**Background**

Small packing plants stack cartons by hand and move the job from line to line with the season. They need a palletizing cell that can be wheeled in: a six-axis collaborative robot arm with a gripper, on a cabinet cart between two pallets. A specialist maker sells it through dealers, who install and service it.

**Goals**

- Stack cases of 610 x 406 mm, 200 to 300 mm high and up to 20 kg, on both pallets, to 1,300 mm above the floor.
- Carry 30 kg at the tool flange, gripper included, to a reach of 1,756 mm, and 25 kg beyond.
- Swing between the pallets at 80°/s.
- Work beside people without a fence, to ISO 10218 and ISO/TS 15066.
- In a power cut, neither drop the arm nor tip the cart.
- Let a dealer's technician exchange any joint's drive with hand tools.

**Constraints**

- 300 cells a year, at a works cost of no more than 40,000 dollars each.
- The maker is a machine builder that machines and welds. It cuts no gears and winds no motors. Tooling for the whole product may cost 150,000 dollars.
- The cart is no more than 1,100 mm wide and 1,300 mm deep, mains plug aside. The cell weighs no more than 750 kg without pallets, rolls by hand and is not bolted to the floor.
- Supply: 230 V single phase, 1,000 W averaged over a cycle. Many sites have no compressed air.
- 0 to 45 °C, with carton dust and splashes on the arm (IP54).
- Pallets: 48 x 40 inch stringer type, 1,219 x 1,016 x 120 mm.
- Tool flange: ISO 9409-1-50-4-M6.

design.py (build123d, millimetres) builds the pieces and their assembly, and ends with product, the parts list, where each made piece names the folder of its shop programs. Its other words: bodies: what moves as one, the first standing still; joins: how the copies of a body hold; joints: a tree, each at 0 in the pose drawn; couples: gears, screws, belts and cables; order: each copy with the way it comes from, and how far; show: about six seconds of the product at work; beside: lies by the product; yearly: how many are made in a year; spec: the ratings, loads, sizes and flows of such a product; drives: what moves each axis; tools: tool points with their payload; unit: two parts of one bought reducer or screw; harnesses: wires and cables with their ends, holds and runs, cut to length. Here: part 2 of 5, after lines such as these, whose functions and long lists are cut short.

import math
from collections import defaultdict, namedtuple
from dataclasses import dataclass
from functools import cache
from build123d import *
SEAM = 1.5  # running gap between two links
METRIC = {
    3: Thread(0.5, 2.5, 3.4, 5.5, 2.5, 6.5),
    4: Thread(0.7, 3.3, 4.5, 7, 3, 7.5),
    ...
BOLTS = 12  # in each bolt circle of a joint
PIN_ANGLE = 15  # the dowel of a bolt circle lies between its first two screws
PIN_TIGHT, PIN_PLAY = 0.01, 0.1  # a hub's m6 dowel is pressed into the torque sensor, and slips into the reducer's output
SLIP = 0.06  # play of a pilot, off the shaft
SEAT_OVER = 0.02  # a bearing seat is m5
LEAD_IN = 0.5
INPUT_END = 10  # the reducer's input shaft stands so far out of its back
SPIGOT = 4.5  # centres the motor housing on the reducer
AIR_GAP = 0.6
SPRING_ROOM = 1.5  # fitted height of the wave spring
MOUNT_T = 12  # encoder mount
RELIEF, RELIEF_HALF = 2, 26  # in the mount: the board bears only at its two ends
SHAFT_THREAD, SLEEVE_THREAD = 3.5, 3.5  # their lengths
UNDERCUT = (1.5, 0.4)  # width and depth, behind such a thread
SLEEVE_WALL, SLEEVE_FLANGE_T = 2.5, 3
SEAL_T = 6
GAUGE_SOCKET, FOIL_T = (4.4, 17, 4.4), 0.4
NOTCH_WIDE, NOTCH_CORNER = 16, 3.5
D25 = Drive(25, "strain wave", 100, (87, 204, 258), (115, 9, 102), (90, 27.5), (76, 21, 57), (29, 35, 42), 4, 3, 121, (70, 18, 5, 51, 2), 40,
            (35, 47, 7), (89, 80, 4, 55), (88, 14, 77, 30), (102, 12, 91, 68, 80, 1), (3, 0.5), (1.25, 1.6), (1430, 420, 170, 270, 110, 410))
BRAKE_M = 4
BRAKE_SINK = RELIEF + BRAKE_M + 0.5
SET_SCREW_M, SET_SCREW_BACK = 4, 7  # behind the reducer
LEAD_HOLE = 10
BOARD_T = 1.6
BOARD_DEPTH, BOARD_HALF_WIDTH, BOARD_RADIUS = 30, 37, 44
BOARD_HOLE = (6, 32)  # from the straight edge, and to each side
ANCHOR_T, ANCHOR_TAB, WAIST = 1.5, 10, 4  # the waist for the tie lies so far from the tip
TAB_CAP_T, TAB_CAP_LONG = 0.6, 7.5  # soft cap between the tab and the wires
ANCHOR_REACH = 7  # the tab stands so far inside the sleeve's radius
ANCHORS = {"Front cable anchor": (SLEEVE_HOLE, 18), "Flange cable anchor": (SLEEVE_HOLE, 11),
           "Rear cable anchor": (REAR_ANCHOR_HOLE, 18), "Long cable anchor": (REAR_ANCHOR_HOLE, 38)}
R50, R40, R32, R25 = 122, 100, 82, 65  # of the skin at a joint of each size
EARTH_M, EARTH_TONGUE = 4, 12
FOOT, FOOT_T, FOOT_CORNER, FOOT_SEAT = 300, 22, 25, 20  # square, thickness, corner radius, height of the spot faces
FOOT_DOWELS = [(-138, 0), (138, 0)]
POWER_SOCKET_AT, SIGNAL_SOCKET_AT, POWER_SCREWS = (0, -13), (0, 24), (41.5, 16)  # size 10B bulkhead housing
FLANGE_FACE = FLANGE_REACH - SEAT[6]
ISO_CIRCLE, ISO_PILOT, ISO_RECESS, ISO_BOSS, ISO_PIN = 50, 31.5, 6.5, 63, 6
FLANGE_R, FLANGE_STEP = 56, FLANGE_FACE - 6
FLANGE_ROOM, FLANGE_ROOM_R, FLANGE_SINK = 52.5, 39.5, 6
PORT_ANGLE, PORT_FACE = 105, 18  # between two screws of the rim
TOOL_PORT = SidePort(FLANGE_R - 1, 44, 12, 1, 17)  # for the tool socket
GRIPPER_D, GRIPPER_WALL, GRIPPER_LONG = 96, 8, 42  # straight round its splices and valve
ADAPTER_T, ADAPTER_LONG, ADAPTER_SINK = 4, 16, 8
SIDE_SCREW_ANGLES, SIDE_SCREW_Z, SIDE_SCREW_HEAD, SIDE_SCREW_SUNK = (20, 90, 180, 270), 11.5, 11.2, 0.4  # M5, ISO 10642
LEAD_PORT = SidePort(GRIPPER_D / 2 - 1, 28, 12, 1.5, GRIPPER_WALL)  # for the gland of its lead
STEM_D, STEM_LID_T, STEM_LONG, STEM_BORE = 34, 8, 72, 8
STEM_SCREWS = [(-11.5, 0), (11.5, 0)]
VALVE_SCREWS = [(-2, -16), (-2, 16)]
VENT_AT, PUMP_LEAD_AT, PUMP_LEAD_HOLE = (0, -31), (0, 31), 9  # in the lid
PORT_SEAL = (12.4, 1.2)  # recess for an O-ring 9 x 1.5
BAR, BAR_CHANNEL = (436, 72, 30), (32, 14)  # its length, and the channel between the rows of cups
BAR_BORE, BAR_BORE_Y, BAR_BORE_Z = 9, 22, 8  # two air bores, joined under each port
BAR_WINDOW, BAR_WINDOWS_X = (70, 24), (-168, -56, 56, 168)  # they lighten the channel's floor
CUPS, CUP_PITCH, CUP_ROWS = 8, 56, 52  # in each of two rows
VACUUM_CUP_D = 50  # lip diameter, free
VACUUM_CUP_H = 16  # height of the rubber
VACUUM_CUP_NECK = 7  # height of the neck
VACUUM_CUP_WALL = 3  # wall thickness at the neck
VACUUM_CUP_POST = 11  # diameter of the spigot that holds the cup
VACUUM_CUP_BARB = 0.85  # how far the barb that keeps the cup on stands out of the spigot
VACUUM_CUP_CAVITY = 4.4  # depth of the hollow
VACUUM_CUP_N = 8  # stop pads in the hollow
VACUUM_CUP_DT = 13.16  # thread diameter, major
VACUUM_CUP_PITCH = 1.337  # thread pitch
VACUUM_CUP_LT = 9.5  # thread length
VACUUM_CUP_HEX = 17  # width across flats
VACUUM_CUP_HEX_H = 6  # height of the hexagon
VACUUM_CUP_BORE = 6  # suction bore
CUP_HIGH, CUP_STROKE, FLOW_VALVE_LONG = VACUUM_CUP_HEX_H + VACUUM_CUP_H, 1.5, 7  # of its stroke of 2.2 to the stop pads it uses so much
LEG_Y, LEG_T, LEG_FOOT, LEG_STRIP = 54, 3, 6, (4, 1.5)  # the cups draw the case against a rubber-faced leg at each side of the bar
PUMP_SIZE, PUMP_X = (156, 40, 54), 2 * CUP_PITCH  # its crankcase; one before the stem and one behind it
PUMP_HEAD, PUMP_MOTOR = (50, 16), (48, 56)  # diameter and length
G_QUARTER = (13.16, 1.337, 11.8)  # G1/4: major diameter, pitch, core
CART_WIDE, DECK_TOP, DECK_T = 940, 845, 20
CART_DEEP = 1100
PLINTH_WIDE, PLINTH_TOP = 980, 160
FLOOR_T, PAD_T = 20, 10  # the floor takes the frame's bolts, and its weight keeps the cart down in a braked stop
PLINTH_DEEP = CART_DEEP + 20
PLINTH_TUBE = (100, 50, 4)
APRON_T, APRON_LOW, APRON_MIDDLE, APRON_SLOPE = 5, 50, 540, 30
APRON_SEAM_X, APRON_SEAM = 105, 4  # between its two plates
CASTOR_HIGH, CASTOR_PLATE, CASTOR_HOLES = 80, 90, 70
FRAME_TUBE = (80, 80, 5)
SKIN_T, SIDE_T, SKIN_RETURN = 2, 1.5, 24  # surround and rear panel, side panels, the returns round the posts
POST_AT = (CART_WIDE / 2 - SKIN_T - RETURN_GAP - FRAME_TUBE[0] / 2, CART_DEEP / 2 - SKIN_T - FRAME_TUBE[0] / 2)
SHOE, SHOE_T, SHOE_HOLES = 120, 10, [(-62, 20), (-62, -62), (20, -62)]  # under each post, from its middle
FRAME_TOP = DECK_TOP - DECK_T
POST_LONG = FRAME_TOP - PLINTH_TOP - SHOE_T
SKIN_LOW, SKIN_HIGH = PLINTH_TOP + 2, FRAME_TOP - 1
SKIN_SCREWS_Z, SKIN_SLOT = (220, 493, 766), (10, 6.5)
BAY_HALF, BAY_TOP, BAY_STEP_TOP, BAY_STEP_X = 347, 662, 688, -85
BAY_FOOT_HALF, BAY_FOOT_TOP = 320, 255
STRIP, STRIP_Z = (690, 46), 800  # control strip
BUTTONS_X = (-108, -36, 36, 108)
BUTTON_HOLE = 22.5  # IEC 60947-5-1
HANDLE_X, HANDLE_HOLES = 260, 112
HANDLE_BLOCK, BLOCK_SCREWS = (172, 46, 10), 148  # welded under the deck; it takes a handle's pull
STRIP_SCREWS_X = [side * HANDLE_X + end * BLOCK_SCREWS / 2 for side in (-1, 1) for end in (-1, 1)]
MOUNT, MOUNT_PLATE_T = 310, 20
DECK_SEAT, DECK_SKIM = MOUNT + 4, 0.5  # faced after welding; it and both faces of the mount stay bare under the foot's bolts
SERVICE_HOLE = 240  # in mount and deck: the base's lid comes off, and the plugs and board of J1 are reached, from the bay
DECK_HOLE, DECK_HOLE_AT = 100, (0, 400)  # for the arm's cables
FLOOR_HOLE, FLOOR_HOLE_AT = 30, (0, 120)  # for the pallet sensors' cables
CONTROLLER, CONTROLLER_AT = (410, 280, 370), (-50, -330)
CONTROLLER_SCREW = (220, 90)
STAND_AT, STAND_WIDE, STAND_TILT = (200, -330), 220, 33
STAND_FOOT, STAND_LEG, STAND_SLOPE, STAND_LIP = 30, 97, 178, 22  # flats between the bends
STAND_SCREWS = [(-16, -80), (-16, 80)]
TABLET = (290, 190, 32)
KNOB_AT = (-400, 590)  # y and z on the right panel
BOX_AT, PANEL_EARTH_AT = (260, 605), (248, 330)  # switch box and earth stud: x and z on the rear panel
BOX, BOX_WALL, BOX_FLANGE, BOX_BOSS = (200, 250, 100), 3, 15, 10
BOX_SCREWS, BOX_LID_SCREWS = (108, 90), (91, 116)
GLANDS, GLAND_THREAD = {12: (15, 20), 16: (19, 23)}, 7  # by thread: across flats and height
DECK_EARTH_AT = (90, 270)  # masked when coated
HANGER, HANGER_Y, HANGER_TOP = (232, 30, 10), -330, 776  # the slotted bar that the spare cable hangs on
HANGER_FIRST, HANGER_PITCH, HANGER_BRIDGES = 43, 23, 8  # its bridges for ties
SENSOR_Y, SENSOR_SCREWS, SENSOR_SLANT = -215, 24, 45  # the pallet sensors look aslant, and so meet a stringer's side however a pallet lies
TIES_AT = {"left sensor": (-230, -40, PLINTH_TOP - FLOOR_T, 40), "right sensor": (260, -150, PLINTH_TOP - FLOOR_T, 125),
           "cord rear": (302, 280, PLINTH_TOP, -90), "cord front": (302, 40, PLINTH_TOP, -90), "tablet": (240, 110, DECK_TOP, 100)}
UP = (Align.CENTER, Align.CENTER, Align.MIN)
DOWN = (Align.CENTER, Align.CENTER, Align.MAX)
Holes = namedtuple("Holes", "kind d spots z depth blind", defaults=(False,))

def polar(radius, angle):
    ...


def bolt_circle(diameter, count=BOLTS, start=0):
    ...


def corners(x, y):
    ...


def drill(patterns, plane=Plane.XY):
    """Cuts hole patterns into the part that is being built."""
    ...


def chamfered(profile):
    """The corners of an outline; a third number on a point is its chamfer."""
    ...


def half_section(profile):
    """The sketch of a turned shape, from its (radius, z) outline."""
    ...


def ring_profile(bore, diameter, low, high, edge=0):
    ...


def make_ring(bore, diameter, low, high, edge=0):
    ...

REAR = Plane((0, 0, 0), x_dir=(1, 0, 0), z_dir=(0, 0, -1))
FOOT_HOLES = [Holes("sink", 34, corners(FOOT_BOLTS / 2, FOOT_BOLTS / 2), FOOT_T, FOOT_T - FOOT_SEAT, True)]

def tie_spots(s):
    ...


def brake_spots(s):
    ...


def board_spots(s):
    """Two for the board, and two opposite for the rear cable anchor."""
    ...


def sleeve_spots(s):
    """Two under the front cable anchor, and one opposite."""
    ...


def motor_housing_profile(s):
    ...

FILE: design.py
def motor_housing_holes(s):
    """Seen from behind."""
    top, wall = -s.wall_back, s.wall_front - s.wall_back
    in_wall = s.brake[2] > s.stator[0]
    return [Holes("drill", METRIC[s.housing[2]].clear + 0.3, tie_spots(s), top, s.back - s.wall_back),
            Holes("tap", BRAKE_M, brake_spots(s), top, 12 if in_wall else wall, in_wall),
            Holes("sink", LEAD_HOLE, [(0, -s.stator[0] / 2)], top, wall + 3.5, True)]


def make_motor_housing(s):
    with BuildPart() as housing:
        revolve(half_section(motor_housing_profile(s)), Axis.Z)
        drill(motor_housing_holes(s), REAR)
    return housing.part


def rotor_shaft_profile(s, stock=0):
    front, floor, end, shoulder = s.back - 1.5, s.back - INPUT_END, s.shaft_end, s.shaft_end + SHAFT_THREAD + UNDERCUT[0]
    socket, rotor, journal = s.shaft[2] / 2 - 0.02, s.rotor_bore / 2 - 0.02, s.bearing[0] / 2  # pressed, bonded, pressed
    return [(socket, front, LEAD_IN), (s.socket_d / 2, front, LEAD_IN), (s.socket_d / 2, s.rotor_front), (rotor, s.rotor_front),
            (rotor, s.stack_back - 4), (journal + 2, s.stack_back - 5), (journal + 2, s.wall_front), (journal + SEAT_OVER / 2 + stock, s.wall_front),
            (journal + SEAT_OVER / 2 + stock, s.bearing_back + 1), (journal - 0.5, s.bearing_back), (journal - 0.5, shoulder, 0.3), (s.shaft_thread / 2, shoulder),
            (s.shaft_thread / 2, end, 0.3), (s.shaft[0] / 2, end, 0.3), (s.shaft[0] / 2, floor), (socket, floor)]


def undercut(d, low):
    """The sketch of the groove behind a ring's thread."""
    return half_section(ring_profile(d - 2 * UNDERCUT[1], d, low, low + UNDERCUT[0]))


def make_rotor_shaft(s):
    with BuildPart() as shaft:
        revolve(half_section(rotor_shaft_profile(s)), Axis.Z)
        revolve(undercut(s.shaft_thread, s.shaft_end + SHAFT_THREAD), Axis.Z, mode=Mode.SUBTRACT)
        for side in (1, -1):
            with Locations((0, side * (s.flats / 2 + 2), s.flats_end)):  # flats for the brake disc
                Box(s.bearing[0], 4, s.brake[1], align=DOWN, mode=Mode.SUBTRACT)
            drill([Holes("tap", SET_SCREW_M, [(0, 0)], s.socket_d / 2, (s.socket_d - s.shaft[2]) / 2 + 1)], Plane((0, 0, s.back - SET_SCREW_BACK), z_dir=(0, side, 0)))
    return shaft.part


def encoder_mount_profile(s):
    return ring_profile(s.encoders.bore, s.brake[0], s.mount_back, s.brake_back, LEAD_IN)


def encoder_mount_holes(s):
    top = -s.mount_back
    return [Holes("drill", METRIC[BRAKE_M].clear, brake_spots(s), top, MOUNT_T), Holes("sink", METRIC[BRAKE_M].sink, brake_spots(s), top, BRAKE_SINK, True),
            Holes("tap", 3, board_spots(s), top, MOUNT_T)]


def make_encoder_mount(s):
    with BuildPart() as mount:
        revolve(half_section(encoder_mount_profile(s)), Axis.Z)
        with BuildSketch(Plane.XY.offset(s.mount_back)):  # notches for the sockets of motor and brake
            with Locations((0, s.notch_r + 15), (0, -s.notch_r - 15)):
                RectangleRounded(NOTCH_WIDE, 30, NOTCH_CORNER)
        extrude(amount=MOUNT_T, mode=Mode.SUBTRACT)
        with Locations((s.brake[0] / 2, 0, s.mount_back)):
            Box(s.brake[0], 2 * RELIEF_HALF, RELIEF, align=UP, mode=Mode.SUBTRACT)
        drill(encoder_mount_holes(s), REAR)
    return mount.part


def torque_sensor_profile(s):
    face, pilot, rim, hub = s.output[1], (s.shaft[1] + 5 - SLIP) / 2, s.sensor[0] / 2 - SLIP, s.sensor[3] / 2 - 0.5
    return [(s.sleeve_r, face - 2.5, 0.3), (pilot, face - 2.5, LEAD_IN), (pilot, face), (hub, face), (hub, face + 1), (rim, face + 1, LEAD_IN),
            (rim, s.sensor_top, LEAD_IN), (s.sleeve_r, s.sensor_top, LEAD_IN)]


def torque_sensor_holes(s, tapped=False):
    """Seen from the reducer. The rim is tapped where the tool flange is screwed on from outside."""
    top, thick, hub, rim = -s.output[1], s.sensor[1], bolt_circle(s.output[2]), bolt_circle(s.sensor[2])
    pins = [Holes("ream", s.pin + over, [polar(d / 2, -PIN_ANGLE)], top, thick) for d, over in ((s.output[2], -PIN_TIGHT), (s.sensor[2], PIN_PLAY))]
    holes = [Holes("drill", METRIC[s.m].clear, hub + ([] if tapped else rim), top, thick), *pins]
    return holes + [Holes("tap", s.m, rim, top, thick) if tapped else Holes("sink", METRIC[s.m].sink, rim, top, s.m + 1.4, True)]


def sleeve_taps(s):
    return [Holes("tap", 3, sleeve_spots(s), s.sensor_top, 8, True)]


SPOKES, WEB_ANGLE = BOLTS // 2, 360 / BOLTS  # spokes and webs lie in turn in line with the screws


def spoke_slot(s):
    """The round-ended slot between two spokes: its radius and width, and the angles from its middle to the centres of the rounds at its end and at the web's side."""
    middle, width = (s.sensor[3] + s.sensor[4]) / 4, (s.sensor[4] - s.sensor[3]) / 2
    spoke, web = (math.degrees((waist + width) / 2 / middle) for waist in (s.sensor[5], s.web[0]))
    return middle, width, WEB_ANGLE - spoke, web


def make_torque_sensor(s, tapped=False):
    """Narrow, deep spokes carry the tilting moment. Thin webs in their neutral plane shear with the torque alone: from size 50 down,
    by 420, 370, 155 and 310 microstrain at rated torque, and by 4 under the tilt of the stretched arm, which puts 290 MPa at most on a spoke."""
    middle, width, far, near = spoke_slot(s)
    with BuildPart() as sensor:
        revolve(half_section(torque_sensor_profile(s)), Axis.Z)
        for z, depth, arcs in ((s.web_top, s.sensor[1], [(-far, far)]), (s.web_top - s.web[1], -s.sensor[1], [(-far, far)]), (s.web_top, -s.web[1], [(-far, -near), (near, far)])):
            with BuildSketch(Plane.XY.offset(z)):
                with PolarLocations(0, SPOKES, WEB_ANGLE):
                    for start, end in arcs:
                        SlotArc(Edge.make_circle(middle, start_angle=start, end_angle=end), width)
            extrude(amount=depth, dir=(0, 0, 1), mode=Mode.SUBTRACT)
        drill(torque_sensor_holes(s, tapped), REAR)
        drill(sleeve_taps(s))
    return sensor.part


def cable_sleeve_profile(s):
    r, bore, top, seat = s.sleeve_r - 0.05, s.sleeve_r - SLEEVE_WALL, s.sensor_top + SLEEVE_FLANGE_T, s.sleeve_thread / 2
    return [(bore, top, 1), (s.sleeve_r + 10, top, LEAD_IN), (s.sleeve_r + 10, s.sensor_top), (r, s.sensor_top), (r, s.sleeve_shoulder), (seat, s.sleeve_shoulder),
            (seat, s.sleeve_end, 0.3), (bore, s.sleeve_end, 0.7)]


def cable_sleeve_holes(s):
    return [Holes("drill", METRIC[3].clear, sleeve_spots(s), s.sensor_top + SLEEVE_FLANGE_T, SLEEVE_FLANGE_T)]


def make_cable_sleeve(s):
    """Keeps the wires off the rotor, and brings the output's angle back to the board; it grows with heat nearly as the drive does."""
    with BuildPart() as sleeve:
        revolve(half_section(cable_sleeve_profile(s)), Axis.Z)
        revolve(undercut(s.sleeve_thread, s.sleeve_end + SLEEVE_THREAD), Axis.Z, mode=Mode.SUBTRACT)
        drill(cable_sleeve_holes(s))
    return sleeve.part


def make_joint_board():
    with BuildPart() as board:
        with BuildSketch():
            with Locations((BOARD_DEPTH - BOARD_RADIUS, 0)):
                Circle(BOARD_RADIUS)
            Rectangle(BOARD_DEPTH, 2 * BOARD_HALF_WIDTH, align=(Align.MIN, Align.CENTER), mode=Mode.INTERSECT)
            with Locations(BOARD_HOLE, (BOARD_HOLE[0], -BOARD_HOLE[1])):
                Circle(1.6, mode=Mode.SUBTRACT)
        extrude(amount=BOARD_T)
    return board.part


# A bend runs along y. It starts at x and takes its allowance on the side given; its inner radius is one thickness.
Bend = namedtuple("Bend", "x angle side", defaults=(1,))
BEND_K = 0.38


def allowance(angle, thickness):
    return math.radians(abs(angle)) * thickness * (1 + BEND_K)


def folded(blank, thickness, bends):
    """A sheet-metal piece from its blank; the outermost bends come first."""
    with BuildPart() as sheet:
        extrude(blank, thickness, dir=(0, 0, 1))
        for x, angle, side in bends:
            gap = side * allowance(angle, thickness)
            start, end = (Plane((at, 0, 0), z_dir=(side, 0, 0)) for at in (x, x + gap))
            axis = Axis((x, 0, 2 * thickness if angle > 0 else -thickness), (0, -side * math.copysign(1, angle), 0))
            flange = sheet.part.split(end, Keep.TOP)
            split(bisect_by=start, keep=Keep.BOTTOM)
            revolve(sheet.faces().filter_by(lambda f: abs(f.center().X - x) < 1e-4 and abs(f.normal_at().X) > 0.99), axis, abs(angle))
            add((Pos(-gap, 0, 0) * flange).rotate(axis, abs(angle)))
    return sheet.part


ANCHOR_BENDS = [Bend(2 * ANCHOR_T - ANCHOR_REACH, 90, -1)]


def anchor_blank(name):
    """x = 0 lies at the sleeve's radius."""
    hole, high = ANCHORS[name]
    tip = ANCHOR_BENDS[0].x - allowance(90, ANCHOR_T) - high + 2 * ANCHOR_T
    with BuildSketch() as blank:
        with Locations((hole[0], 0)):
            RectangleRounded(8, 2 * hole[1] + 8, 3)
        with Locations(((tip + hole[0]) / 2, 0)):
            RectangleRounded(hole[0] - tip, ANCHOR_TAB, 2)
        with Locations(*[(tip + WAIST, side * (ANCHOR_TAB / 2 + 1)) for side in (1, -1)]):
            Circle(2.5, mode=Mode.SUBTRACT)
        with Locations(hole, (hole[0], -hole[1])):
            Circle(METRIC[3].clear / 2, mode=Mode.SUBTRACT)
    return blank.sketch


def make_cable_anchor(name):
    return folded(anchor_blank(name), ANCHOR_T, ANCHOR_BENDS)


# ================================================================ Bought pieces of a drive
def make_tab_cap():
    """The tab's tip lies at z = 0; the cable tie draws the cap into the tab's waist."""
    with BuildPart() as cap:
        with BuildSketch(Plane.XY.offset(-TAB_CAP_LONG)):
            RectangleRounded(ANCHOR_T + 2 * TAB_CAP_T, ANCHOR_TAB + 2 * TAB_CAP_T, TAB_CAP_T)
        extrude(amount=TAB_CAP_LONG + TAB_CAP_T)
        Box(ANCHOR_T, ANCHOR_TAB, TAB_CAP_LONG, align=DOWN, mode=Mode.SUBTRACT)
    return cap.part


def make_reducer_housing(s):
    body, flange, spigot, inner = (s.body[0] - SLIP) / 2, s.flange[0] / 2, (s.stator[0] - SLIP) / 2, s.socket_d / 2 + 4
    bore, race, top, end = s.shaft[1] / 2 + 0.45, s.output[0] / 2 + 0.45, s.output[1] - 1, s.back - SPIGOT
    with BuildPart() as housing:
        revolve(half_section([(bore, s.back), (inner, s.back), (inner, end), (spigot, end, LEAD_IN), (spigot, end + 1.2), (spigot - 1.15, end + 1.2), (spigot - 1.15, end + 3.3),
                              (spigot, end + 3.3), (spigot, s.back), (body, s.back, 0.8), (body, 0), (flange, 0), (flange, s.flange[1], 0.8), (body, s.flange[1]),
                              (body, top, 0.8), (race, top), (race, 2), (bore, 2)]), Axis.Z)
        drill([Holes("drill", METRIC[s.m].clear, bolt_circle(s.flange[2]), s.flange[1], s.flange[1]),
               Holes("drill", s.pin + 0.2, [polar(s.flange[2] / 2, PIN_ANGLE)], s.flange[1], s.flange[1])])
        drill([Holes("tap", s.housing[2], tie_spots(s), -s.back, 12)], REAR)
    return housing.part


def make_reducer_output(s):
    bore, pilot, face = s.shaft[1] / 2 + 0.45, s.shaft[1] / 2 + 2.5, s.output[1]
    with BuildPart() as output:
        revolve(half_section([(bore, 2.3), (s.output[0] / 2, 2.3), (s.output[0] / 2, face, LEAD_IN), (pilot, face, LEAD_IN), (pilot, face - 3), (bore, face - 3)]), Axis.Z)
        drill([Holes("tap", s.m, bolt_circle(s.output[2]), face, 2 * s.m), Holes("drill", s.pin + PIN_PLAY, [polar(s.output[2] / 2, PIN_ANGLE)], face, s.pin_long / 2 + 1)])
    return output.part


def make_reducer_input(s):
    bore, end, top = s.shaft[0] / 2, s.back - INPUT_END, s.output[1] - 3.5
    with BuildPart() as shaft:
        revolve(half_section([(bore, end), (s.shaft[2] / 2, end, 0.8), (s.shaft[2] / 2, s.back - 0.4), (s.shaft[1] / 2, s.back - 0.4), (s.shaft[1] / 2, top), (bore, top, LEAD_IN)]), Axis.Z)
        with Locations(*[(0, side * s.shaft[2] / 2, s.back - SET_SCREW_BACK) for side in (1, -1)]):  # flats for the set screws
            Box(20, 1, 5, mode=Mode.SUBTRACT)
    return shaft.part


def make_stator(s):
    r, bore, end = (s.stator[0] - SLIP) / 2, s.stator[3] / 2, s.stator[2]
    coil, inner = s.stator[0] / 2 - s.stator[4], bore + 1.3
    with BuildPart() as stator:
        revolve(half_section([(bore, s.stack_front), (inner, s.stack_front), (inner, s.stack_front + end, 1), (coil, s.stack_front + end, 1), (coil, s.stack_front), (r, s.stack_front),
                              (r, s.stack_back, 0.3), (coil, s.stack_back), (coil, s.stack_back - end, 0.5), (inner, s.stack_back - end, 1), (inner, s.stack_back), (bore, s.stack_back)]), Axis.Z)
    return stator.part


def make_rotor(s):
    return make_ring(s.rotor_bore, s.stator[3] - 2 * AIR_GAP, s.stack_back - 2, s.rotor_front, LEAD_IN)


def make_motor_socket(s):
    """The motor's leads with their grommet and receptacle."""
    with BuildPart() as socket:
        with Locations((0, s.stator[0] / 2, s.wall_back)):
            Cylinder(LEAD_HOLE / 2 - 0.05, s.stack_back - s.stator[2] - s.wall_back, align=UP)
        with Locations((0, s.lead_r, s.motor_mouth)):
            Cylinder(2.4, s.wall_back - s.motor_mouth, align=UP)
            Box(s.socket.wide, s.socket.wide, s.socket.high, align=UP)
            Box(s.socket.hollow, s.socket.hollow, s.socket.deep, align=UP, mode=Mode.SUBTRACT)
    return socket.part


def make_bearing_ring(s, outer):
    """The row of balls is drawn as a bead on the inner ring"""
    seat, split, z = s.bearing[outer] / 2, sum(s.bearing[:2]) / 4 + (0.05 if outer else -0.05), (s.bearing_back + s.wall_front) / 2
    with BuildPart() as ring:
        revolve(half_section([(seat, s.bearing_back, LEAD_IN), (split, s.bearing_back), (split, z - 1.5), (split + 1.5, z, 0.8), (split, z + 1.5),
                              (split, s.wall_front), (seat, s.wall_front, LEAD_IN)]), Axis.Z)
    return ring.part


def make_wave_spring(s):
    """The room that its waves fill when it is fitted"""
    return make_ring(s.bearing[1] - 5.5, s.bearing[1] - 1, s.bearing_back - SPRING_ROOM, s.bearing_back)


def make_brake_body(s):
    bore, r, front, rear, disc = s.bearing[0] / 2 + 2, s.brake[0] / 2, (s.bearing[1] - 5 - SLIP) / 2, (s.encoders.bore - SLIP) / 2, s.brake[0] / 2 - 13
    with BuildPart() as brake:
        revolve(half_section([(bore, s.wall_back + 1.5), (front, s.wall_back + 1.5, 0.3), (front, s.wall_back), (r, s.wall_back, LEAD_IN), (r, s.brake_back, LEAD_IN), (rear, s.brake_back),
                              (rear, s.brake_back - 1.5, 0.3), (rear - 1.8, s.brake_back - 1.5), (rear - 1.8, s.brake_back), (bore, s.brake_back),
                              (bore, s.wall_back - 6.4), (disc, s.wall_back - 6.4), (disc, s.wall_back - 3), (bore, s.wall_back - 3)]), Axis.Z)
        drill([Holes("drill", METRIC[BRAKE_M].clear, brake_spots(s), -s.brake_back, s.brake[1]),
               Holes("drill", METRIC[s.housing[2]].head + 2.5, tie_spots(s), -s.brake_back, s.brake[1])], REAR)
        if s.notched:
            with Locations((0, s.notch_r + 15, s.brake_back)):
                Box(12, 30, s.brake[1], align=UP, mode=Mode.SUBTRACT)
        with Locations((0, 3.9 - r, s.brake_back)):  # JST XH socket of the coil
            Box(8.4, 6.4, MOUNT_T, align=DOWN)
    return brake.part


def make_brake_disc(s):
    """Its hub slides over the shaft's flats. The disc floats on the hub, and is drawn in one with it"""
    with BuildPart() as disc:
        with Locations((0, 0, s.wall_back - 3.2)):
            Cylinder(s.brake[0] / 2 - 13.5, 3, align=DOWN)
        with Locations((0, 0, s.hub_back)):
            Cylinder(s.bearing[0] / 2 + 1.6, s.flats_end - s.hub_back, align=UP)
        with BuildSketch(Plane.XY.offset(s.hub_back)):
            Circle(s.bearing[0] / 2 - 0.47)
            Rectangle(s.bearing[0], s.flats + SLIP, mode=Mode.INTERSECT)
        extrude(amount=s.brake[1], mode=Mode.SUBTRACT)
    return disc.part


def make_motor_encoder_ring(s):
    """It is the shaft's nut too, with holes for a hook spanner."""
    bore, floor, inner, outer = s.shaft_thread / 2, s.shaft_end, s.encoders.motor.inner, s.encoders.motor.outer
    neck, step = s.encoders.bore / 2 - 2.5, s.brake_back - 2  # clear of the brake's pilot
    with BuildPart() as ring:
        revolve(half_section([(bore, s.hub_back, 0.3), (neck, s.hub_back), (neck, step), (outer, step), (outer, s.ring_face), (inner, s.ring_face), (inner, floor), (bore, floor)]), Axis.Z)
        for side in (1, -1):
            drill([Holes("sink", 3, [(0, 0)], outer, 3)], Plane((0, 0, s.shaft_end), z_dir=(0, side, 0)))
    return ring.part


def make_output_encoder_ring(s):
    """Its lip has slots for a socket spanner."""
    bore, lip, outer = s.sleeve_thread / 2, s.sleeve_r + 0.5, s.encoders.output.outer
    with BuildPart() as ring:
        revolve(half_section([(bore, s.sleeve_shoulder), (outer, s.sleeve_shoulder, 0.3), (outer, s.ring_face), (lip, s.ring_face), (lip, s.sleeve_end), (bore, s.sleeve_end)]), Axis.Z)
        with Locations((0, 0, s.ring_face)):
            Box(4, 2 * outer, 2, align=DOWN, mode=Mode.SUBTRACT)
    return ring.part


def make_gauge_ring(s):
    """Foil with two bridges, each on its own three webs and with its own temperature sensor; its latching JST GH socket stands over a spoke."""
    hub, (middle, width, *_) = s.sensor[3] / 2, spoke_slot(s)
    with BuildPart() as foil:
        revolve(half_section(ring_profile(s.sensor[3] - 2, s.sensor[4] - 2, s.sensor_top, s.sensor_top + FOIL_T)), Axis.Z)
        for long, high in ((FOIL_T, s.sensor_top - s.web_top), (middle + width / 4 - hub, FOIL_T)):  # a tongue goes down to each web
            with BuildSketch(Plane.XY.offset(s.web_top)):
                with PolarLocations(hub + long / 2, SPOKES, WEB_ANGLE):
                    Rectangle(long, s.web[0] - 0.4)
            extrude(amount=high)
        with Locations((s.gauge_x, 0, s.sensor_top)):
            Box(*GAUGE_SOCKET, align=UP)
    return foil.part


def make_lip_seal(s):
    r, lip, low = s.seal / 2, s.flange[0] / 2, SEAM + 0.5
    with BuildPart() as seal:
        revolve(half_section([(r, low), (r, low + SEAL_T, LEAD_IN), (r - 1.2, low + SEAL_T), (r - 1.2, low + 1.5), (lip + 1.2, low + 1.5), (lip + 0.8, low + 4.5),
                              (lip - 0.15, low + 4), (lip + 0.5, low)]), Axis.Z)
    return seal.part


def make_o_ring(bore, cord):
    with BuildPart() as ring:
        Torus((bore + cord) / 2, cord / 2)
    return ring.part


# ================================================================ Tool flange and gripper
TOOL_FLANGE = [(D25.seal / 2, SEAM, LEAD_IN), (R25, SEAM, LEAD_IN), (R25, 13), (FLANGE_R, 30), (FLANGE_R, FLANGE_STEP, 2),
               (ISO_BOSS / 2, FLANGE_STEP), (ISO_BOSS / 2, FLANGE_FACE, LEAD_IN), (ISO_PILOT / 2, FLANGE_FACE, LEAD_IN), (ISO_PILOT / 2, FLANGE_FACE - ISO_RECESS),
               (0, FLANGE_FACE - ISO_RECESS), (0, FLANGE_ROOM), (FLANGE_ROOM_R, FLANGE_ROOM), (FLANGE_ROOM_R, D25.sensor_top),
               (D25.sensor[0] / 2, D25.sensor_top), (D25.sensor[0] / 2, 15, 1), (58.5, 15), (58.5, SEAM + SEAL_T + 0.5), (D25.seal / 2, SEAM + SEAL_T + 0.5)]
TOOL_FLANGE_HOLES = [Holes("tap", 6, bolt_circle(ISO_CIRCLE, 4, 45), FLANGE_FACE, FLANGE_FACE - FLANGE_ROOM), Holes("ream", ISO_PIN, [(ISO_CIRCLE / 2, 0)], FLANGE_FACE, 6, True),
                     Holes("drill", METRIC[4].clear, bolt_circle(D25.sensor[2]), FLANGE_STEP, FLANGE_STEP - D25.sensor_top),
                     Holes("sink", METRIC[4].sink, bolt_circle(D25.sensor[2]), FLANGE_STEP, FLANGE_SINK, True),
                     Holes("ream", D25.pin, [polar(D25.sensor[2] / 2, PIN_ANGLE)], FLANGE_STEP, FLANGE_STEP - D25.sensor_top)]


def port_plane(side):
    """The spot face of a side port: x along the piece's axis, z outward."""
    return Plane((*polar(side.r, PORT_ANGLE), side.z), x_dir=(0, 0, 1), z_dir=(*polar(1, PORT_ANGLE), 0))


def port_holes(side):
    return [Holes("sink", PORT_FACE, [(0, 0)], 1, 1, True), Holes("tap", side.d, [(0, 0)], 0, side.deep)]


def make_tool_flange():
    with BuildPart() as flange:
        revolve(half_section(TOOL_FLANGE), Axis.Z)
        drill(TOOL_FLANGE_HOLES)
        drill(port_holes(TOOL_PORT), port_plane(TOOL_PORT))
    return flange.part


GRIPPER_BORE = GRIPPER_D - 2 * GRIPPER_WALL
TOOL_ADAPTER = [(11, -4, LEAD_IN), ((ISO_PILOT - SLIP) / 2, -4, LEAD_IN), ((ISO_PILOT - SLIP) / 2, 0), (GRIPPER_D / 2, 0, 2), (GRIPPER_D / 2, ADAPTER_T, LEAD_IN),
                ((GRIPPER_BORE - SLIP) / 2, ADAPTER_T), ((GRIPPER_BORE - SLIP) / 2, ADAPTER_LONG, LEAD_IN), (11, ADAPTER_LONG, LEAD_IN)]
ADAPTER_HOLES = [Holes("drill", METRIC[6].clear, bolt_circle(ISO_CIRCLE, 4, 45), ADAPTER_LONG, ADAPTER_LONG),
                 Holes("sink", METRIC[6].sink, bolt_circle(ISO_CIRCLE, 4, 45), ADAPTER_LONG, ADAPTER_SINK, True),
                 Holes("ream", ISO_PIN + 0.03, [(ISO_CIRCLE / 2, 0)], ADAPTER_LONG, ADAPTER_LONG)]
SIDE_SCREWS = [Plane((*polar(GRIPPER_D / 2, angle), SIDE_SCREW_Z), x_dir=(0, 0, 1), z_dir=(*polar(1, angle), 0)) for angle in SIDE_SCREW_ANGLES]
SIDE_TAP, SIDE_HOLE = [Holes("tap", 5, [(0, 0)], -GRIPPER_WALL, 10, True)], [Holes("drill", METRIC[5].clear, [(0, 0)], 0, GRIPPER_WALL + 0.5)]
COUNTERSINK = SIDE_SCREW_HEAD + 2 * SIDE_SCREW_SUNK
GRIPPER_HOUSING = ring_profile(GRIPPER_BORE, GRIPPER_D, ADAPTER_T, GRIPPER_LONG, LEAD_IN)
LID_SPOTS = bolt_circle(GRIPPER_D - GRIPPER_WALL, 4, 45)
GRIPPER_RIM_HOLES = [Holes("tap", 4, LID_SPOTS, GRIPPER_LONG, 10, True)]


def make_tool_adapter():
    with BuildPart() as adapter:
        revolve(half_section(TOOL_ADAPTER), Axis.Z)
        drill(ADAPTER_HOLES)
        for plane in SIDE_SCREWS:
            drill(SIDE_TAP, plane)
    return adapter.part


def make_gripper_housing():
    with BuildPart() as housing:
        revolve(half_section(GRIPPER_HOUSING), Axis.Z)
        for plane in SIDE_SCREWS:
            drill(SIDE_HOLE, plane)
            with Locations(plane):
                Cone(0, COUNTERSINK / 2, COUNTERSINK / 2, align=DOWN, mode=Mode.SUBTRACT)
        drill(GRIPPER_RIM_HOLES)
        drill(port_holes(LEAD_PORT), port_plane(LEAD_PORT))
    return housing.part


GRIPPER_STEM = [(STEM_BORE / 2, -2, LEAD_IN), (GRIPPER_D / 2 - GRIPPER_WALL - 0.05, -2, LEAD_IN), (GRIPPER_D / 2 - GRIPPER_WALL - 0.05, 0), (GRIPPER_D / 2, 0, LEAD_IN),
                (GRIPPER_D / 2, STEM_LID_T, LEAD_IN), (STEM_D / 2, STEM_LID_T, 6), (STEM_D / 2, STEM_LONG, LEAD_IN),
                (PORT_SEAL[0] / 2, STEM_LONG), (PORT_SEAL[0] / 2, STEM_LONG - PORT_SEAL[1]), (STEM_BORE / 2, STEM_LONG - PORT_SEAL[1])]

STEM_TOP_HOLES = [Holes("drill", METRIC[4].clear, LID_SPOTS, 0, STEM_LID_T), Holes("tap", 3, VALVE_SCREWS, 2, 6, True),
                  Holes("drill", 3, [VENT_AT], 2, STEM_LID_T + 2), Holes("drill", PUMP_LEAD_HOLE, [PUMP_LEAD_AT], 2, STEM_LID_T + 2)]
STEM_END_HOLES = [Holes("tap", 5, STEM_SCREWS, STEM_LONG, 12, True)]


def make_gripper_stem():
    with BuildPart() as stem:
        revolve(half_section(GRIPPER_STEM), Axis.Z)
        drill(STEM_TOP_HOLES, REAR)
        drill(STEM_END_HOLES)
    return stem.part


CUP_SPOTS = [((k - (CUPS - 1) / 2) * CUP_PITCH, side * CUP_ROWS / 2) for side in (1, -1) for k in range(CUPS)]
PORTS = [(0, 0), (PUMP_X, 0), (-PUMP_X, 0)]  # of the stem and the pumps
PORT_SCREWS = [(port + x, y) for port, _ in PORTS for x, y in STEM_SCREWS]
CUP_PORT_LONG, PLUG_THREAD, PLUG_LONG = VACUUM_CUP_LT + FLOW_VALVE_LONG + 2, (10, 1), 8
# The plugged mouths of the two bores and of the cross holes
BORE_ENDS = [Plane((end * BAR[0] / 2, side * BAR_BORE_Y, BAR_BORE_Z), x_dir=(0, 0, 1), z_dir=(end, 0, 0)) for end in (1, -1) for side in (1, -1)]
CROSS_HOLES = [Plane((x, BAR[1] / 2, BAR_BORE_Z), x_dir=(0, 0, 1), z_dir=(0, 1, 0)) for x, _ in PORTS]
CROSS_D, CROSS_DEEP = 8.5, BAR[1] / 2 + BAR_BORE_Y - 1
LEG_END, LEG_IN, LEG_OUT = BAR[2] + CUP_HIGH - CUP_STROKE - LEG_STRIP[1], LEG_Y - LEG_STRIP[0] / 2, LEG_Y + LEG_STRIP[0] / 2
LEG_KNEE, LEG_ROOT = LEG_END - LEG_FOOT, LEG_END - LEG_FOOT - LEG_IN + BAR[1] / 2  # it leaves the bar at 45 degrees
BAR_SIDE = [(BAR[1] / 2, 0, 1), (BAR[1] / 2, LEG_ROOT - 1.4 * LEG_T), (LEG_OUT, LEG_KNEE + LEG_STRIP[0] - 1.4 * LEG_T, 1), (LEG_OUT, LEG_END), (LEG_IN, LEG_END), (LEG_IN, LEG_KNEE),
            (BAR[1] / 2, LEG_ROOT, 2), (BAR[1] / 2, BAR[2], 0.5), (BAR_CHANNEL[0] / 2, BAR[2], 0.5), (BAR_CHANNEL[0] / 2, BAR[2] - BAR_CHANNEL[1], 1)]
BAR_SECTION = chamfered(BAR_SIDE + [(-y, *rest) for y, *rest in reversed(BAR_SIDE)])


def make_cup_bar():
    with BuildPart() as bar:
        with BuildSketch(Plane.YZ):
            Polygon(*BAR_SECTION, align=None)
            with Locations((BAR_BORE_Y, BAR_BORE_Z), (-BAR_BORE_Y, BAR_BORE_Z)):
                Circle(BAR_BORE / 2, mode=Mode.SUBTRACT)
        extrude(amount=BAR[0] / 2, both=True)
        with BuildSketch():
            with Locations(*[(x, 0) for x in BAR_WINDOWS_X]):
                SlotOverall(*BAR_WINDOW)
        extrude(amount=BAR[2], mode=Mode.SUBTRACT)
        drill([Holes("tap", G_QUARTER[0], CUP_SPOTS, BAR[2], CUP_PORT_LONG), Holes("drill", G_QUARTER[2], CUP_SPOTS, BAR[2], BAR[2] - BAR_BORE_Z, True),
               Holes("drill", METRIC[5].clear, PORT_SCREWS, BAR[2], BAR[2])])
        drill([Holes("drill", STEM_BORE, PORTS, 0, BAR_BORE_Z)], REAR)
        for plane in CROSS_HOLES:
            drill([Holes("drill", CROSS_D, [(0, 0)], 0, CROSS_DEEP)], plane)
        for plane in BORE_ENDS + CROSS_HOLES:
            drill([Holes("tap", PLUG_THREAD[0], [(0, 0)], 0, PLUG_LONG + 2)], plane)
    return bar.part


def make_leg_strip():
    with BuildPart() as strip:
        Box(BAR[0], *LEG_STRIP, align=UP)
    return strip.part


def make_flow_valve():
    """Screws into a cup's port. Its ball and spring are left out"""
    with BuildPart() as valve:
        revolve(half_section(ring_profile(5, G_QUARTER[0], -FLOW_VALVE_LONG, 0, LEAD_IN)), Axis.Z)
        with BuildSketch():
            RegularPolygon(3, 6, major_radius=False)
        extrude(amount=-3, mode=Mode.SUBTRACT)
    return valve.part


def make_vacuum_cup_fitting():
    up, down = (Align.CENTER, Align.CENTER, Align.MIN), (Align.CENTER, Align.CENTER, Align.MAX)
    with BuildPart() as fitting:
        with BuildSketch():
            RegularPolygon(VACUUM_CUP_HEX / 2, 6, major_radius=False)
        extrude(amount=-VACUUM_CUP_HEX_H)
        Cylinder(VACUUM_CUP_DT / 2, VACUUM_CUP_LT, align=up)
        chamfer(fitting.faces().sort_by(Axis.Z)[-1].edges(), VACUUM_CUP_PITCH * 0.6)
        Cylinder(VACUUM_CUP_POST / 2, VACUUM_CUP_HEX_H + VACUUM_CUP_NECK, align=down)  # the spigot in the cup's neck
        with Locations((0, 0, -VACUUM_CUP_HEX_H - 0.5 * VACUUM_CUP_NECK)):  # barb that keeps the cup on
            Cone(VACUUM_CUP_POST / 2, VACUUM_CUP_POST / 2 + VACUUM_CUP_BARB, 0.4 * VACUUM_CUP_NECK, align=down)
        Cylinder(VACUUM_CUP_BORE / 2, 100, mode=Mode.SUBTRACT)
    return fitting.part


def make_vacuum_cup_cup():
    top, low, b = -VACUUM_CUP_HEX_H, -VACUUM_CUP_HEX_H - VACUUM_CUP_H, VACUUM_CUP_POST / 2
    roof, lip = low + VACUUM_CUP_CAVITY, max(0.4, VACUUM_CUP_WALL / 4)
    with BuildPart() as cup:
        with BuildSketch(Plane.XZ):
            with BuildLine():
                Polyline((b, top), (b + VACUUM_CUP_WALL, top), (b + VACUUM_CUP_WALL, top - VACUUM_CUP_NECK * 0.8), (VACUUM_CUP_D * 0.36 + 0.5, roof + VACUUM_CUP_WALL * 0.7), (VACUUM_CUP_D / 2, low + lip), (VACUUM_CUP_D / 2, low), (VACUUM_CUP_D * 0.33, roof), (b, roof), close=True)
            make_face()
        revolve(axis=Axis.Z)
        with Locations((0, 0, top - 0.5 * VACUUM_CUP_NECK)):  # snaps over the spigot's barb
            Cone(b, b + VACUUM_CUP_BARB, 0.4 * VACUUM_CUP_NECK, align=(Align.CENTER, Align.CENTER, Align.MAX), mode=Mode.SUBTRACT)
        if VACUUM_CUP_N:  # pads that keep the sheet from being drawn in
            with Locations((0, 0, roof - VACUUM_CUP_CAVITY * 0.2)), PolarLocations(VACUUM_CUP_D * 0.25, VACUUM_CUP_N):
                Box(VACUUM_CUP_D * 0.14, VACUUM_CUP_D * 0.04, VACUUM_CUP_CAVITY * 0.6)
    return cup.part


def make_release_valve():
    """Stands on z = 0, with its port below"""
    with BuildPart() as valve:
        with Locations((-11, 0)):
            Box(40, 42, 4, align=UP)
        with Locations((-20, 0)):
            Box(22, 42, 22, align=UP)
        drill([Holes("sink", PORT_SEAL[0], [(0, 0)], 0, PORT_SEAL[1]), Holes("sink", 6, [(0, 0)], 0, 3), Holes("drill", METRIC[3].clear, VALVE_SCREWS, 0, 4)], REAR)
    return valve.part


def make_vacuum_pump():
    """Stands on z = 0, with the inlet below, the outlet on top and the motor at its outer end"""
    long, wide, high = PUMP_SIZE
    with BuildPart() as pump:
        with BuildSketch(Plane.YZ) as case:
            Rectangle(wide, high, align=UP[1:])
            fillet(case.vertices().group_by(Axis.Y)[-1], 1.5)
        extrude(amount=long / 2, both=True)
        with BuildSketch(Plane.XZ):  # three pairs of opposed heads
            with Locations((0, high / 2)):
                with GridLocations(long / 3, 0, 3, 1):
                    Circle(PUMP_HEAD[0] / 2)
        extrude(amount=wide / 2 + PUMP_HEAD[1], both=True)
        with BuildSketch(Plane.YZ.offset(long / 2)):
            with Locations((0, high / 2)):
                Circle(PUMP_MOTOR[0] / 2)
        extrude(amount=PUMP_MOTOR[1])
        sides = pump.edges().group_by(Axis.Y)
        chamfer(sides[0] + sides[-1] + pump.edges().group_by(Axis.X)[-1], 4)
        drill([Holes("sink", PORT_SEAL[0], [(0, 0)], 0, PORT_SEAL[1]), Holes("sink", STEM_BORE, [(0, 0)], 0, 12), Holes("tap", 5, STEM_SCREWS, 0, 12)], REAR)
        drill([Holes("sink", STEM_BORE, [(long / 3, 0)], high, 10)])
    return pump.part


# ================================================================ Fasteners and sockets
def make_cap_screw(m, length):
    with BuildPart() as screw:
        revolve(half_section([(0, -length), (m / 2, -length, 0.1 * m), (m / 2, 0), (METRIC[m].head / 2, 0), (METRIC[m].head / 2, m, 0.1 * m), (0, m)]), Axis.Z)
        with BuildSketch(Plane.XY.offset(m)):
            RegularPolygon(METRIC[m].key / 2, 6, major_radius=False)
        extrude(amount=-0.55 * m, mode=Mode.SUBTRACT)
    return screw.part


def make_button_screw(m, length):
    head, high, key = {4: (7.6, 2.2, 2.5), 5: (9.5, 2.75, 3), 6: (10.5, 3.3, 4)}[m]
    with BuildPart() as screw:
        with BuildSketch(Plane.XZ):
            with BuildLine():
                Polyline((0.6 * key, high), (0, high), (0, -length), (m / 2, -length), (m / 2, 0), (head / 2, 0), (head / 2, 0.15 * high))
                RadiusArc((0.6 * key, high), (head / 2, 0.15 * high), m)
            make_face()
        revolve(axis=Axis.Z)
        with BuildSketch(Plane.XY.offset(high)):
            RegularPolygon(key / 2, 6, major_radius=False)
        extrude(amount=-0.6 * high, mode=Mode.SUBTRACT)
    return screw.part


def make_countersunk_screw(m, length, head, key):
    with BuildPart() as screw:
        revolve(half_section([(0, -length), (m / 2, -length, 0.1 * m), (m / 2, (m - head) / 2), (head / 2, 0), (0, 0)]), Axis.Z)
        with BuildSketch():
            RegularPolygon(key / 2, 6, major_radius=False)
        extrude(amount=-0.4 * m, mode=Mode.SUBTRACT)
    return screw.part


def make_earth_screw():
    """Its captive toothed washer is drawn flat, and in one with it"""
    plain = make_button_screw(EARTH_M, 8)
    with BuildPart() as screw:
        Cylinder(4, 0.5, align=UP)
        add(Pos(0, 0, 0.5) * plain)
    return screw.part


def make_socket_plug(d, length, key):
    """A set screw or a screw plug."""
    with BuildPart() as screw:
        revolve(half_section([(0, -length), (d / 2, -length, 0.5), (d / 2, 0), (0, 0)]), Axis.Z)
        with BuildSketch():
            RegularPolygon(key / 2, 6, major_radius=False)
        extrude(amount=-0.4 * length, mode=Mode.SUBTRACT)
    return screw.part


def make_dowel(d, length):
    with BuildPart() as pin:
        revolve(half_section([(0, 0), (d / 2, 0, 0.1 * d), (d / 2, length, 0.1 * d), (0, length)]), Axis.Z)
    return pin.part


def make_nut(bore, across_flats, height):
    with BuildPart() as nut:
        with BuildSketch():
            RegularPolygon(across_flats / 2, 6, major_radius=False)
            Circle(bore / 2, mode=Mode.SUBTRACT)
        extrude(amount=height)
    return nut.part


def make_round_socket(neck, neck_long, across_flats, barrel, barrel_long):
    """IEC 61076-2 panel socket: its hexagon stands on z = 0."""
    with BuildPart() as socket:
        with BuildSketch():
            RegularPolygon(across_flats / 2, 6, major_radius=False)
        extrude(amount=3)
        Cylinder(neck / 2, neck_long, align=DOWN)
        Cylinder(barrel / 2, barrel_long, align=UP)
    return socket.part


def make_gland(d, cable):
    """Stands on z = 0, and is drawn up on its cable. Body, seal and dome nut are one piece"""
    across, high = GLANDS[d]
    with BuildPart() as gland:
        revolve(half_section([(0, -GLAND_THREAD), (d / 2, -GLAND_THREAD, 0.7), (d / 2, 0), (across / 2 - 0.5, 0), (across / 2 - 0.5, high, 2.5), (0, high)]), Axis.Z)
        for z, long in ((0, 4), (6, 8)):
            with BuildSketch(Plane.XY.offset(z)):
                RegularPolygon(across / 2, 6, major_radius=False)
            extrude(amount=long)
        Hole(cable / 2)
    return gland.part


def make_power_socket():
    with BuildPart() as socket:
        with BuildSketch():
            RectangleRounded(93, 43, 4)
            with Locations(*corners(*POWER_SCREWS)):
                Circle(METRIC[4].clear / 2, mode=Mode.SUBTRACT)
        extrude(amount=4)
        with BuildSketch():
            RectangleRounded(73, 43, 5)
        extrude(amount=28)
        Box(62, 32, 6, align=DOWN)
    return socket.part


# ================================================================ Cart
def make_tube(section, length, holes=()):
    """A length of rectangular tube along z from 0; holes: (plane, patterns) pairs."""
    wide, high, wall = section
    with BuildPart() as tube:
        with BuildSketch():
            RectangleRounded(wide, high, 2 * wall)
            RectangleRounded(wide - 2 * wall, high - 2 * wall, wall, mode=Mode.SUBTRACT)
        extrude(amount=length)
        for plane, patterns in holes:
            drill(patterns, plane)
    return tube.part


def vent(section, length):
    """Lets the air out of a tube that is welded shut"""
    return Plane.XZ, [Holes("drill", 5, [(0, length / 2 + 60)], section[1] / 2, section[2])]


POST_TAPS = [Holes("tap", 5, [(0, z - PLINTH_TOP - SHOE_T) for z in SKIN_SCREWS_Z], FRAME_TUBE[0] / 2, FRAME_TUBE[2])]
SENSOR_TAPS = [Holes("tap", 4, [(x, PLINTH_DEEP / 2 - SENSOR_Y - y) for x, y in bolt_circle(SENSOR_SCREWS, 2, 90 + SENSOR_SLANT)], PLINTH_TUBE[1] / 2, PLINTH_TUBE[2])]
TUBES = {name: (section, length, [*holes, vent(section, length)]) for name, section, length, holes in (
    ("Plinth side tube", PLINTH_TUBE, PLINTH_DEEP, [(Plane.XZ, SENSOR_TAPS)]),
    ("Plinth cross tube", PLINTH_TUBE, PLINTH_WIDE - 2 * PLINTH_TUBE[0], []),
    ("Post", FRAME_TUBE, POST_LONG, [(Plane.YZ, POST_TAPS), (Plane((0, 0, 0), x_dir=(-1, 0, 0), z_dir=(0, 1, 0)), POST_TAPS)]),
    ("Side rail", FRAME_TUBE, 2 * POST_AT[1] - FRAME_TUBE[0], []),
    ("Cross rail", FRAME_TUBE, 2 * POST_AT[0] - FRAME_TUBE[0], []))}


def make_cable_hanger():
    with BuildPart() as bar:
        with BuildSketch() as outline:
            Rectangle(*HANGER[:2], align=(Align.MIN, Align.CENTER))
            fillet(outline.vertices().group_by(Axis.X)[-1], 8)
            with Locations(*[(HANGER_FIRST + (k - 0.5) * HANGER_PITCH, 0) for k in range(HANGER_BRIDGES + 1)]):
                RectangleRounded(10, 10, 2, mode=Mode.SUBTRACT)
        extrude(amount=HANGER[2])
    return bar.part


BLOCK_TAPS = [Holes("tap", 5, [(side * BLOCK_SCREWS / 2, 0) for side in (1, -1)], HANDLE_BLOCK[2], HANDLE_BLOCK[2])]


def make_handle_block():
    with BuildPart() as block:
        with BuildSketch():
            with Locations((0, FRAME_TOP - STRIP_Z - HANDLE_BLOCK[1] / 2)):
                RectangleRounded(*HANDLE_BLOCK[:2], 3)
            with GridLocations(HANDLE_HOLES, 0, 2, 1):  # room for the heads of the handle's screws
                Circle(6, mode=Mode.SUBTRACT)
        extrude(amount=HANDLE_BLOCK[2])
        drill(BLOCK_TAPS)
    return block.part


def spots_of(place, spots):
    return [tuple((place * Pos(spot)).position)[:2] for spot in spots]


CONTROLLER_SCREWS = corners(*CONTROLLER_SCREW)
POSTS = [Pos(x, y, PLINTH_TOP) * Rot(0, 0, 90 * k) for k, (x, y) in enumerate(corners(*POST_AT))]
CONTROLLER_PLACE = Pos(*CONTROLLER_AT, PLINTH_TOP)
STAND_PLACE = Pos(*STAND_AT, DECK_TOP) * Rot(0, 0, -90)
FLOOR_TAPS = [Holes("tap", 12, [spot for post in POSTS for spot in spots_of(post, SHOE_HOLES)], FLOOR_T, FLOOR_T),
              Holes("tap", 6, spots_of(CONTROLLER_PLACE, CONTROLLER_SCREWS), FLOOR_T, 12, True),
              Holes("tap", 4, [at[:2] for at in TIES_AT.values() if at[2] == PLINTH_TOP], FLOOR_T, 9, True)]
UNDERSIDE_TAPS = [Holes("tap", 4, [(x, -y) for x, y, z, _ in TIES_AT.values() if z < PLINTH_TOP], 0, 9, True)]
DECK_TAPS = [Holes("tap", 6, [*spots_of(STAND_PLACE, STAND_SCREWS), DECK_EARTH_AT], DECK_T, DECK_T), Holes("tap", 4, [TIES_AT["tablet"][:2]], DECK_T, 9, True)]
DECK_SEAT_HOLES = [Holes("tap", 16, FOOT_HOLES[0].spots, DECK_T - DECK_SKIM, DECK_T - DECK_SKIM), Holes("ream", 10, FOOT_DOWELS, DECK_T - DECK_SKIM, 10, True)]
PAD_TAPS = [Holes("tap", 8, corners(CASTOR_HOLES / 2, CASTOR_HOLES / 2), PAD_T, PAD_T)]
MOUNT_HOLES = [Holes("drill", METRIC[16].clear, FOOT_HOLES[0].spots, MOUNT_PLATE_T, MOUNT_PLATE_T), Holes("drill", 10.2, FOOT_DOWELS, MOUNT_PLATE_T, MOUNT_PLATE_T)]


def make_plate(size, thickness, corner, holes, *cutouts):
    with BuildPart() as plate:
        with BuildSketch():
            RectangleRounded(*size, corner)
            for diameter, spot in cutouts:
                with Locations(spot):
                    Circle(diameter / 2, mode=Mode.SUBTRACT)
        extrude(amount=thickness)
        drill(holes)
    return plate.part


def make_floor_plate():
    blank = make_plate((PLINTH_WIDE, PLINTH_DEEP), FLOOR_T, 3, FLOOR_TAPS, (FLOOR_HOLE, FLOOR_HOLE_AT))
    with BuildPart() as floor:
        add(blank)
        drill(UNDERSIDE_TAPS, REAR)
    return floor.part


def make_deck():
    blank = make_plate((CART_WIDE, CART_DEEP), DECK_T, 5, DECK_TAPS + DECK_SEAT_HOLES, (DECK_HOLE, DECK_HOLE_AT), (SERVICE_HOLE, (0, 0)))
    with BuildPart() as deck:
        add(blank)
        with BuildSketch(Plane.XY.offset(DECK_T)):
            RectangleRounded(DECK_SEAT, DECK_SEAT, FOOT_CORNER)
        extrude(amount=-DECK_SKIM, mode=Mode.SUBTRACT)
    return deck.part


def make_castor_pad():
    return make_plate((CASTOR_PLATE + 6, CASTOR_PLATE + 6), PAD_T, 5, PAD_TAPS)


def make_arm_mount():
    return make_plate((MOUNT, MOUNT), MOUNT_PLATE_T, FOOT_CORNER, MOUNT_HOLES, (SERVICE_HOLE, (0, 0)))


def make_post_shoe():
    with BuildPart() as shoe:
        with BuildSketch():
            with Locations(((FRAME_TUBE[0] - SHOE) / 2,) * 2):
                RectangleRounded(SHOE, SHOE, 2 * FRAME_TUBE[2])
            with Locations(*SHOE_HOLES):
                Circle(7.25, mode=Mode.SUBTRACT)  # wide, for the play of a welded frame
        extrude(amount=SHOE_T)
    return shoe.part


def make_apron(end=-1):
    """The plate to one side of the seam."""
    half, middle = PLINTH_WIDE / 2, APRON_MIDDLE / 2
    side = [(middle, APRON_LOW), (middle + APRON_SLOPE, CASTOR_HIGH + 4), (half, CASTOR_HIGH + 4), (half, PLINTH_TOP)]
    with BuildPart() as apron:
        with BuildSketch() as outline:
            Polygon(*side, *[(-x, z) for x, z in reversed(side)], align=None)
            fillet(outline.vertices(), 4)
            with Locations((APRON_SEAM_X + end * (APRON_SEAM + PLINTH_WIDE) / 2, 0)):
                Rectangle(PLINTH_WIDE, 3 * PLINTH_TOP, mode=Mode.INTERSECT)
        extrude(amount=APRON_T)
    return apron.part


def make_short_apron():
    return make_apron(end=1)


RETURN_X = CART_WIDE / 2 - 2 * SKIN_T
RETURNS = [Bend(RETURN_X, 90), Bend(-RETURN_X, 90, -1)]


def end_panel_blank(front):
    """Surround or rear panel, seen from inside the cart; y is the height over the floor."""
    half = RETURN_X + allowance(90, SKIN_T) + SKIN_RETURN - 2 * SKIN_T
    with BuildSketch() as blank:
        with Locations((0, (SKIN_LOW + SKIN_HIGH) / 2)):
            RectangleRounded(2 * half, SKIN_HIGH - SKIN_LOW, 2)
        with Locations(*[(side * POST_AT[0], z) for side in (1, -1) for z in SKIN_SCREWS_Z]):
            SlotOverall(*SKIN_SLOT, mode=Mode.SUBTRACT)
        if front:
            splay, rise = BAY_HALF - BAY_FOOT_HALF, BAY_STEP_TOP - BAY_TOP
            side = [(BAY_FOOT_HALF, 0), (BAY_FOOT_HALF, BAY_FOOT_TOP), (BAY_HALF, BAY_FOOT_TOP + splay)]
            with BuildSketch(mode=Mode.SUBTRACT) as bay:
                Polygon(*side, (BAY_HALF, BAY_STEP_TOP), (-BAY_STEP_X, BAY_STEP_TOP), (-BAY_STEP_X - rise, BAY_TOP), (-BAY_HALF, BAY_TOP),
                        *[(-x, z) for x, z in reversed(side)], align=None)
                fillet(bay.vertices(), 10)
            with Locations((0, STRIP_Z)):  # room for the buttons' nuts and the handles' screws
                RectangleRounded(2 * BUTTONS_X[-1] + 36, 34, 5, mode=Mode.SUBTRACT)
                with Locations(*HANDLE_SPOTS):
                    Circle(6, mode=Mode.SUBTRACT)
                with Locations(*[(x, 0) for x in STRIP_SCREWS_X]):
                    Circle(METRIC[5].clear / 2, mode=Mode.SUBTRACT)
        else:
            with Locations(BOX_AT):
                RectangleRounded(BOX[0] + 1, BOX[1] + 1, 6, mode=Mode.SUBTRACT)
                with Locations(*corners(*BOX_SCREWS)):
                    Circle(METRIC[5].clear / 2, mode=Mode.SUBTRACT)
            with Locations(PANEL_EARTH_AT):  # masked when coated
                Circle(METRIC[6].clear / 2, mode=Mode.SUBTRACT)
            with Locations((-130, 620)):  # vents
                with GridLocations(130, 20, 4, 6):
                    SlotOverall(100, 8, mode=Mode.SUBTRACT)
    return blank.sketch


HANDLE_SPOTS = [(side * HANDLE_X + end * HANDLE_HOLES / 2, 0) for side in (1, -1) for end in (1, -1)]


def make_front_surround():
    return folded(end_panel_blank(True), SKIN_T, RETURNS)


def make_rear_panel():
    return folded(end_panel_blank(False), SKIN_T, RETURNS)


def make_side_panel(knob):
    with BuildPart() as panel:
        with BuildSketch():
            with Locations((0, (SKIN_LOW + SKIN_HIGH) / 2)):
                RectangleRounded(CART_DEEP - 2 * SKIN_RETURN - 4, SKIN_HIGH - SKIN_LOW, 3)
            with Locations(*[(side * POST_AT[1], z) for side in (1, -1) for z in SKIN_SCREWS_Z]):
                SlotOverall(*SKIN_SLOT, mode=Mode.SUBTRACT)
            if knob:
                with Locations(KNOB_AT):
                    Circle(METRIC[6].clear / 2, mode=Mode.SUBTRACT)
        extrude(amount=SIDE_T)
    return panel.part


def make_control_strip():
    with BuildPart() as strip:
        with BuildSketch():
            RectangleRounded(*STRIP, 4)
            with Locations(*[(x, 0) for x in BUTTONS_X]):
                Circle(BUTTON_HOLE / 2, mode=Mode.SUBTRACT)
            with Locations(*HANDLE_SPOTS, *[(x, 0) for x in STRIP_SCREWS_X]):
                Circle(METRIC[5].clear / 2, mode=Mode.SUBTRACT)
        extrude(amount=SKIN_T)
    return strip.part


SLOPE_X = allowance(90, SKIN_T) + STAND_LEG
LIP_X = SLOPE_X + allowance(90 + STAND_TILT, SKIN_T) + STAND_SLOPE
STAND_BENDS = [Bend(LIP_X, 90), Bend(SLOPE_X, -90 - STAND_TILT), Bend(0, 90)]


def tablet_stand_blank():
    end = LIP_X + allowance(90, SKIN_T) + STAND_LIP
    with BuildSketch() as blank:
        with Locations(((end - STAND_FOOT) / 2, 0)):
            RectangleRounded(end + STAND_FOOT, STAND_WIDE, 6)
        with Locations(*STAND_SCREWS):
            Circle(METRIC[6].clear / 2, mode=Mode.SUBTRACT)
    return blank.sketch


def make_tablet_stand():
    return folded(tablet_stand_blank(), SKIN_T, STAND_BENDS)


# ================================================================ Bought units of the cart
def make_levelling_castor():
    """Set down on its pad, with the wheel just clear of the floor. Swivel, wheel and pad are one piece"""
    with BuildPart() as castor:
        with BuildSketch(Plane.XY.offset(CASTOR_HIGH)):
            RectangleRounded(CASTOR_PLATE, CASTOR_PLATE, 10)
            with Locations(*corners(CASTOR_HOLES / 2, CASTOR_HOLES / 2)):
                Circle(METRIC[8].clear / 2, mode=Mode.SUBTRACT)
        extrude(amount=-7)
        with Locations((0, 0, CASTOR_HIGH - 7)):
            Cylinder(34, 11, align=DOWN)
        with BuildSketch(Plane.XZ) as body:
            Polygon((-50, 16), (-12, 16), (-4, 40), (40, 40), (38, 63), (-38, 63), align=None)
            fillet(body.vertices(), 6)
        extrude(amount=24, both=True)
        with Locations((-32, 0, 27)):
            Cylinder(25, 28, rotation=(90, 0, 0))
            Cylinder(5, 54, rotation=(90, 0, 0))
        with Locations((19, 0, 0)):
            Cone(25, 21, 12, align=UP)
            Cylinder(8, 41, align=UP)
        with BuildSketch(Plane((19, 0, 27))):  # hand wheel
            Circle(24)
            with PolarLocations(26, 10):
                Circle(4.5, mode=Mode.SUBTRACT)
        extrude(amount=9)
    return castor.part


# Sockets on the controller's right side: y from its middle, height, and what stands out
CONTROLLER_SOCKETS = {"power": (20, 90, 28), "signal": (-70, 90, 12), "tablet": (-70, 300, 12), "buttons": (-20, 300, 12), "guard": (30, 300, 12),
                      "left sensor": (100, 50, 12), "right sensor": (100, 100, 12), "mains": (90, 200, 3)}


def make_controller():
    """Its boards and fans are left out"""
    wide, deep, high = CONTROLLER
    with BuildPart() as case:
        with Locations((0, 0, 10)):
            Box(wide, deep, high, align=UP)
        fillet(case.edges().filter_by(Axis.Y), 5)
        with BuildSketch():  # two mounting bars
            with GridLocations(0, 2 * CONTROLLER_SCREWS[0][1], 1, 2):
                RectangleRounded(wide + 54, 30, 4)
            with Locations(*CONTROLLER_SCREWS):
                Circle(METRIC[6].clear / 2, mode=Mode.SUBTRACT)
        extrude(amount=12)
        front = Plane((0, -deep / 2, 10 + high / 2), x_dir=(1, 0, 0), z_dir=(0, -1, 0))
        with BuildSketch(front):  # door
            RectangleRounded(wide - 16, high - 16, 6)
        extrude(amount=4)
        with BuildSketch(front.offset(4)):  # its screws
            with GridLocations(wide - 44, high - 44, 2, 2):
                Circle(5)
        extrude(amount=2.5)
        with BuildSketch(Plane((-wide / 2, 0, 200), x_dir=(0, 1, 0), z_dir=(1, 0, 0))):  # fan grille
            with GridLocations(110, 16, 2, 9):
                SlotOverall(90, 7)
        extrude(amount=4, mode=Mode.SUBTRACT)
        for name, (y, z, out) in CONTROLLER_SOCKETS.items():
            with BuildSketch(Plane((wide / 2, y, z), x_dir=(0, 1, 0), z_dir=(1, 0, 0))):
                if name in ("power", "mains"):
                    RectangleRounded(*((73, 43) if name == "power" else (38, 30)), 4)
                else:
                    Circle(7)
            extrude(amount=out)
    return case.part


def make_teach_tablet():
    wide, high, thick = TABLET
    with BuildPart() as tablet:
        with BuildSketch():
            with Locations((0, high / 2)):
                RectangleRounded(wide, high, 32)
        extrude(amount=thick)
        fillet(tablet.edges().group_by(Axis.Z)[-1], 7)
        chamfer(tablet.edges().group_by(Axis.Z)[0], 3)
        with BuildSketch(Plane((10, high / 2, thick))):  # screen
            RectangleRounded(218, 136, 3)
        extrude(amount=-2, mode=Mode.SUBTRACT)
        with Locations((26 - wide / 2, high - 34, thick)):  # stop button
            Cylinder(7, 6, align=UP)
            with Locations((0, 0, 6)):
                Cylinder(13, 7, align=UP)
    return tablet.part
